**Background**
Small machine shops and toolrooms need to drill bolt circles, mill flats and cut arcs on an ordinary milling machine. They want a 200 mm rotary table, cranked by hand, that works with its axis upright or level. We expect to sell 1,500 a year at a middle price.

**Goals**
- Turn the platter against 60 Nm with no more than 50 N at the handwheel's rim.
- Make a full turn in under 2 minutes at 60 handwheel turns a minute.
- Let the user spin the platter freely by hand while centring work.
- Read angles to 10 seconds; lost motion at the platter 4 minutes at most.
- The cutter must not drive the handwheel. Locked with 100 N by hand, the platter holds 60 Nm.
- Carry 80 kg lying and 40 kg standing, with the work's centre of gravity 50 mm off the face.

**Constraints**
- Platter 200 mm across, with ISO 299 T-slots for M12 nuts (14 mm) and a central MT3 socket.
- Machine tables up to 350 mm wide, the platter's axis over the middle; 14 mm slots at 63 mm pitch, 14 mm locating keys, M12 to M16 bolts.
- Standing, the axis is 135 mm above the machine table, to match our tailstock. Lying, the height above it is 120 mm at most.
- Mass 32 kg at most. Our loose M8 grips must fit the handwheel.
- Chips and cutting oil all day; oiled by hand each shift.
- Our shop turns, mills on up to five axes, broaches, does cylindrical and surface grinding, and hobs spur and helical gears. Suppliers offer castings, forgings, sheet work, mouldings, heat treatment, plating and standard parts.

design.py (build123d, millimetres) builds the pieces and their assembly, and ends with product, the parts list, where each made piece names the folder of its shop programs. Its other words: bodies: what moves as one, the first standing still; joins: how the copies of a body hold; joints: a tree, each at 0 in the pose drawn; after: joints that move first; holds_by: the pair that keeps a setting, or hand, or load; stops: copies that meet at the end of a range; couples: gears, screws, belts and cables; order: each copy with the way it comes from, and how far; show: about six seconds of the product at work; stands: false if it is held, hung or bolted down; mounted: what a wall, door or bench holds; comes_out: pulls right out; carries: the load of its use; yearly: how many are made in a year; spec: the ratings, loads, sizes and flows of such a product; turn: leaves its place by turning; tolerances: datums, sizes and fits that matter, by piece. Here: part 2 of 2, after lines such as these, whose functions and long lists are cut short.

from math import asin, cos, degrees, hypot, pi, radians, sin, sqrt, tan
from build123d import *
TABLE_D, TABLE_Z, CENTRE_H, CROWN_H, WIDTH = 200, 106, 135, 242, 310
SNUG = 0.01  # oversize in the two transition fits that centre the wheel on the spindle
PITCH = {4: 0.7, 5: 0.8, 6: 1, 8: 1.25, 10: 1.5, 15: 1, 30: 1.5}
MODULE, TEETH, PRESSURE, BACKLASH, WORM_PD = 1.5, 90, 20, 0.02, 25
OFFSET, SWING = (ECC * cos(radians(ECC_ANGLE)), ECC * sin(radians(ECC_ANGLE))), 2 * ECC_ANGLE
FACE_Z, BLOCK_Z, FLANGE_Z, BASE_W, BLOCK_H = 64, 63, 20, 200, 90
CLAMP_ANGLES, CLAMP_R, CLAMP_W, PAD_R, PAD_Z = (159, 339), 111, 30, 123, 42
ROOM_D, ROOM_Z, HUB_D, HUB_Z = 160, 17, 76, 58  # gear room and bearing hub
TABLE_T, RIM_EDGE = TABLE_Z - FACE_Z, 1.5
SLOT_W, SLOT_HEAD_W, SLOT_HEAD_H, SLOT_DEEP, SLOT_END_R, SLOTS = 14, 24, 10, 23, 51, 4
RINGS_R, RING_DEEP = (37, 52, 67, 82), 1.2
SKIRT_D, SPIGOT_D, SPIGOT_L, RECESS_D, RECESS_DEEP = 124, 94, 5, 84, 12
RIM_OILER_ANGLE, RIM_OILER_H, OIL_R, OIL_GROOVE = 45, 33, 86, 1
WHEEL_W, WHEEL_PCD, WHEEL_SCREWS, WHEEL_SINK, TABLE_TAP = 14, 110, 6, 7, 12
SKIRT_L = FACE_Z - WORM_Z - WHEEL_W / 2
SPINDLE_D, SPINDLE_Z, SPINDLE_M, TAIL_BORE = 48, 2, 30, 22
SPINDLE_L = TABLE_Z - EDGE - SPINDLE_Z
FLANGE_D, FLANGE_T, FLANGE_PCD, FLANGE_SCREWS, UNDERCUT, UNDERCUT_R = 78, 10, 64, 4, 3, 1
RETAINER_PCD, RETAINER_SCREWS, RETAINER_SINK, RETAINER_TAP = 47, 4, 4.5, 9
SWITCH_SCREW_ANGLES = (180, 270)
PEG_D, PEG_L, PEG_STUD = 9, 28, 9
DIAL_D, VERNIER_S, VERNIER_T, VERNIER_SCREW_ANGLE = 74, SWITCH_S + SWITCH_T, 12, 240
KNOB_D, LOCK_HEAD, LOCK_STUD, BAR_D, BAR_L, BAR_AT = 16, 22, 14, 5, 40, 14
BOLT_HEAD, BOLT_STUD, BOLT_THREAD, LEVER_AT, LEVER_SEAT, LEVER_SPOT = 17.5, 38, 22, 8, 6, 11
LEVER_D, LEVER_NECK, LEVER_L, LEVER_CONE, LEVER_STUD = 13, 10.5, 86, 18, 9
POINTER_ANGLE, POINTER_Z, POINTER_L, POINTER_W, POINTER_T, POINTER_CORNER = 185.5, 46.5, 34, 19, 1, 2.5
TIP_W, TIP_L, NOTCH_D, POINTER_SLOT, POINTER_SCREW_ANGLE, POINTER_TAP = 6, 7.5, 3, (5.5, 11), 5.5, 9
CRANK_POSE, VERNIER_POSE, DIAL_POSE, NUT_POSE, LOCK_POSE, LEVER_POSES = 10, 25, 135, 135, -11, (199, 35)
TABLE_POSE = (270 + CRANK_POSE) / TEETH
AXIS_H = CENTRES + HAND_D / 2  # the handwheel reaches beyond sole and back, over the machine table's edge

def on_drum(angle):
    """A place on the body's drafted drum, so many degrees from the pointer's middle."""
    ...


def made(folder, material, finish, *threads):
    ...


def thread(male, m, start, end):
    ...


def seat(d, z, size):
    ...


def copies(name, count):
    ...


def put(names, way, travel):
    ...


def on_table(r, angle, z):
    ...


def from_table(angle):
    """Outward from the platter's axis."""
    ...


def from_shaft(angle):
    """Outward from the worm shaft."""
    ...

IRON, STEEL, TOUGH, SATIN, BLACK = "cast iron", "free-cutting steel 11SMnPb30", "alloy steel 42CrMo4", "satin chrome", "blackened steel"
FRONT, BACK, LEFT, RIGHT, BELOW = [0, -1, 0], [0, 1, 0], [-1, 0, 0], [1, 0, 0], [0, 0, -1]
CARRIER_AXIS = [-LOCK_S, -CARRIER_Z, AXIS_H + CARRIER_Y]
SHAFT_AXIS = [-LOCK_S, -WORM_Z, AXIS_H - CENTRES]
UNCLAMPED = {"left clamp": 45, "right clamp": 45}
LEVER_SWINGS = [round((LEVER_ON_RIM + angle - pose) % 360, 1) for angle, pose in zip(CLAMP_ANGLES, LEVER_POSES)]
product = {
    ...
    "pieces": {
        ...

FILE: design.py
        "Switch lever": made("switch_lever", TOUGH, SATIN, thread(True, 6, [0, 0, 0], [0, 0, -PEG_STUD])),
        "Vernier ring": made("vernier_ring", STEEL, SATIN),
        "Minute collar": made("minute_collar", STEEL, SATIN),
        "Handwheel": made("handwheel", IRON, SATIN),
        "Handwheel washer": made("washer", STEEL, BLACK),
        "Lock screw": made("lock_screw", STEEL, BLACK, thread(True, 8, [0, 0, 0], [0, 0, -LOCK_STUD])),
        "Clamp block": made("clamp_block", "steel C45", SATIN),
        "Clamp bolt": made("clamp_bolt", "steel C45", SATIN, thread(True, 10, [0, 0, BOLT_THREAD - BOLT_STUD], [0, 0, -BOLT_STUD]),
                           thread(False, 8, [LEVER_SEAT, 0, LEVER_AT], [-KNOB_D / 2, 0, LEVER_AT])),
        "Clamp lever": made("clamp_lever", TOUGH, SATIN, thread(True, 8, [0, 0, 0], [0, 0, -LEVER_STUD])),
        "Pointer": made("pointer", "stainless steel 304", "stainless steel"),
        "Spindle screw": {"bought": "ISO4762 M6x20"},
        "Wheel screw": {"bought": "ISO4762 M6x16"},
        "Handwheel screw": {"bought": "ISO4762 M6x16", "finish": BLACK},
        "Pinch screw": {"bought": "ISO4762 M4x10", "finish": BLACK},
        "Ring screw": {"bought": "ISO4762 M4x12", "finish": BLACK},
        "Pointer screw": {"bought": "ISO4762 M4x8", "finish": BLACK},
        "Set screw": {"bought": "ISO4026 M5x12", "finish": BLACK},
        "Jack screw": {"bought": "ISO4026 M4x8", "finish": BLACK},
        "Stop pin": {"bought": "ISO2338 4x8"},
        "Nut set screw": {"bought": "brass-tipped set screw M4 x 6", "material": "bolt steel 23MnB4", "finish": BLACK, "grams": 0.4, "threads": [thread(True, 4, [0, 0, 0], [0, 0, -5])]},
        "Support washer": {"bought": "support washer DIN 988 SS 12 x 18 x 1.2", "material": "spring steel", "finish": "steel", "grams": 1.3},
        "Mesh stop screw": {"bought": "ISO4026 M6x8"},
        "Stop ball": {"bought": "BALL 4"},
        "Stop lock screw": {"bought": "ISO4026 M6x6", "finish": BLACK},
        "Cross bar": {"bought": "centre-grooved pin ISO 8742 5 x 40", "material": STEEL, "finish": BLACK, "grams": 6},
        "Clamp shim": {"bought": "shim ring DIN 988 10 x 16 x 0.5", "material": "spring steel", "finish": "steel", "grams": 0.5},
        "Key": {"bought": "parallel key DIN 6885 A 4 x 4 x 20", "material": "steel C45", "finish": "steel", "grams": 2.4},
        "Thrust bearing": {"bought": "needle thrust bearing AXK 1528 with two AS 1528 washers", "material": "bearing steel 100Cr6", "finish": "steel", "grams": 11},
        "Oiler": {"bought": "press-in ball oiler 6 x 6", "material": "brass", "finish": "brass", "grams": 1},
        "Body oiler": {"bought": "press-in ball oiler 8 x 8", "material": "brass", "finish": "brass", "grams": 2},
    },
    # The clamp blocks and shims come loose with their bolts, the rear ring floats, and one washer of each thrust bearing stands still
    "bodies": {
        "frame": ["Body-1"],
        "platter": ["Platter-1", "Worm wheel-1", "Spindle-1", "Rear ring-1", "Spindle nut-1", "Pinch screw-1", *copies("Oiler", 2),
                    *copies("Spindle screw", FLANGE_SCREWS), *copies("Wheel screw", WHEEL_SCREWS)],
        "carrier": ["Carrier-1", "Switch collar-1", "Switch lever-1", *copies("Set screw", 2)],
        "vernier": ["Vernier ring-1", "Set screw-3"],
        "worm": ["Worm shaft-1", *copies("Thrust bearing", 2), "Shaft nut-1", "Nut set screw-1", "Support washer-1", "Key-1", "Handwheel-1", "Handwheel washer-1", "Handwheel screw-1"],
        "minutes": ["Minute collar-1", "Set screw-4"],
        "lock": ["Lock screw-1", "Cross bar-1"],
        "left clamp": ["Clamp bolt-1", "Clamp lever-1"],
        "right clamp": ["Clamp bolt-2", "Clamp lever-2"],
    },
    # The three levers are screwed in with thread locker, which is not listed
    "joins": [["Oiler-1", "Spindle-1", "press"], ["Oiler-2", "Platter-1", "press"], ["Body oiler-1", "Body-1", "press"], ["Cross bar-1", "Lock screw-1", "press"],
              ["Stop pin-1", "Retaining ring-1", "press"]],
    # Mesh stop, retaining ring, both nuts and pointer are drawn as set, without joints; a dial is zeroed with its set screw slack
    "joints": [
        {"name": "table", "type": "hinge", "on": "frame", "moves": "platter", "at": [0, -HUB_Z, AXIS_H], "axis": FRONT, "after": UNCLAMPED, "holds_by": ["Clamp block-1", "Platter-1"]},
        {"name": "disengage", "type": "hinge", "on": "frame", "moves": "carrier", "at": CARRIER_AXIS, "axis": RIGHT, "range": [0, SWING], "after": {"lock": 180},
         "holds_by": ["Lock screw-1", "Carrier-1"]},
        {"name": "crank", "type": "hinge", "on": "carrier", "moves": "worm", "at": SHAFT_AXIS, "axis": LEFT, "after": UNCLAMPED},
        {"name": "zero vernier", "type": "hinge", "on": "carrier", "moves": "vernier", "at": SHAFT_AXIS, "axis": LEFT, "holds_by": ["Set screw-3", "Switch collar-1"]},
        {"name": "zero minutes", "type": "hinge", "on": "worm", "moves": "minutes", "at": SHAFT_AXIS, "axis": LEFT, "holds_by": ["Set screw-4", "Handwheel-1"]},
        {"name": "lock", "type": "screw", "on": "frame", "moves": "lock", "at": CARRIER_AXIS, "axis": FRONT, "pitch": PITCH[8], "range": [0, 9 * 360], "comes_out": True},
        *[{"name": name, "type": "screw", "on": "frame", "moves": name, "at": on_table(CLAMP_R, angle, FACE_Z),
           "axis": FRONT, "pitch": PITCH[10], "range": [0, swing]} for name, angle, swing in zip(UNCLAMPED, CLAMP_ANGLES, LEVER_SWINGS)],
    ],
    "stops": [{"joint": "disengage", "at": 0, "between": ["Carrier-1", "Mesh stop screw-1"]}, {"joint": "disengage", "at": SWING, "between": ["Switch collar-1", "Stop pin-1"]},
              *[{"joint": name, "at": swing, "between": [lever, "Platter-1"]} for name, swing, lever in zip(UNCLAMPED, LEVER_SWINGS, copies("Clamp lever", 2))]],
    # Coupled only in mesh: with the worm swung out the platter spins freely
    "couples": [{"follows": "table", "drive": "crank", "ratio": 1 / TEETH, "between": ["Worm wheel-1", "Worm shaft-1"]}],
    "order": [
        {"put": ["Body-1"]},
        put("Body oiler-1", FRONT, 60),
        {"group": "platter", "steps": [
            {"put": ["Platter-1"]}, put("Spindle-1", BACK, 80), put(copies("Spindle screw", FLANGE_SCREWS), BACK, 90),
            put("Worm wheel-1", BACK, 50), put(copies("Wheel screw", WHEEL_SCREWS), BACK, 50),
            put("Oiler-1", FRONT, 15), put("Oiler-2", from_table(TABLE_POSE + RIM_OILER_ANGLE), 15)]},
        put("@platter", FRONT, 110), put("Rear ring-1", BACK, 30), put("Spindle nut-1", BACK, 30), put("Pinch screw-1", BACK, 30),
        {"group": "worm unit", "steps": [
            {"put": ["Worm shaft-1"]}, put("Thrust bearing-1", LEFT, 180), put("Carrier-1", LEFT, 180), put("Thrust bearing-2", LEFT, 70),
            put("Shaft nut-1", LEFT, 70), put("Nut set screw-1", from_shaft(CRANK_POSE), 15)]},
        {**put("@worm unit", LEFT, 150), "turn": {"at": CARRIER_AXIS, "axis": RIGHT, "angle": SWING}},
        {"group": "retainer", "steps": [{"put": ["Retaining ring-1"]}, put("Stop pin-1", LEFT, 15)]},
        put("@retainer", LEFT, 100), *[put(copies(name, RETAINER_SCREWS), LEFT, 100) for name in ("Ring screw", "Jack screw")],
        put("Mesh stop screw-1", BELOW, 50), put("Stop ball-1", BELOW, 50), put("Stop lock screw-1", BELOW, 50),
        {"group": "lock", "steps": [{"put": ["Lock screw-1"]}, put("Cross bar-1", from_table(LOCK_POSE), 35)]},
        put("@lock", FRONT, 60),
        put("Switch collar-1", LEFT, 80), *[put(f"Set screw-{k + 1}", from_shaft(angle), 25) for k, angle in enumerate(SWITCH_SCREW_ANGLES)],
        put("Switch lever-1", FRONT, 20),
        put("Vernier ring-1", LEFT, 70), put("Set screw-3", from_shaft(VERNIER_POSE + VERNIER_SCREW_ANGLE), 25),
        put("Support washer-1", LEFT, 60), put("Key-1", from_shaft(CRANK_POSE), 15),
        {"group": "handwheel", "steps": [{"put": ["Handwheel-1"]}, put("Minute collar-1", RIGHT, 40), put("Set screw-4", from_shaft(DIAL_POSE), 25)]},
        put("@handwheel", LEFT, 60), put("Handwheel washer-1", LEFT, 20), put("Handwheel screw-1", LEFT, 30),
        put("Clamp block-1", from_table(CLAMP_ANGLES[0]), 35), put("Clamp block-2", from_table(CLAMP_ANGLES[1]), 35),
        put(copies("Clamp shim", 2), FRONT, 30), put(copies("Clamp bolt", 2), FRONT, 60),
        *[put(f"Clamp lever-{k + 1}", from_table(pose), 20) for k, pose in enumerate(LEVER_POSES)],
        put("Pointer-1", from_table(POINTER_ANGLE), 20),
        *[put(f"Pointer screw-{k + 1}", list(Plane(Rot(X=90) * on_drum(side * POINTER_SCREW_ANGLE)).z_dir), 20) for k, side in enumerate((-1, 1))],
    ],
    "show": [
        {"move": UNCLAMPED, "seconds": 0.7},
        {"move": {"crank": 1800}, "seconds": 3.5, "steady": True},
        {"move": {"left clamp": 0, "right clamp": 0, "lock": 180}, "seconds": 0.7},
        {"move": {"disengage": SWING}, "seconds": 0.7},
        {"move": {"disengage": 0}, "seconds": 0.7},
        {"move": {"lock": 0}, "seconds": 0.4},
    ],
    "tolerances": {
        "Spindle": {"features": [seat(SPINDLE_D + SNUG, SPINDLE_L - FLANGE_T, "js5")]},
        "Platter": {"features": [seat(SPINDLE_D, TABLE_T / 2, "H6"), seat(SPIGOT_D + SNUG, -SKIRT_L - SPIGOT_L / 2, "js6")]},
        "Worm wheel": {"features": [seat(SPIGOT_D, WHEEL_W / 2, "H6")]},
    },
    "stands": False, "mounted": ["Body-1"],
    "carries": [{"on": ["Platter-1"], "newtons": 400}, {"on": ["Platter-1"], "newtons": 800, "way": BACK}],
    "spec": {
        "size": [397, 129, 271], "grams": 28800,
        "mates": [["Spindle-1", "MT3 socket"], ["Platter-1", "T-slot 14", on_table(RINGS_R[2] + SLOT_W / 2, TABLE_POSE, TABLE_Z), from_table(TABLE_POSE)],
                  ["Body-1", "keyway 14"], ["Body-1", "bolt slot 17"], ["Handwheel-1", "M8"]],
        "work": [{"drive": "crank", "by": "hand", "out": "table", "travel": 360 / TEETH, "newtons": 60000}],
        "loads": [{"joint": "table", "newton_metres": 60}, *[{"joint": name, "newtons": 150} for name in (*UNCLAMPED, "disengage")]],
    },
}
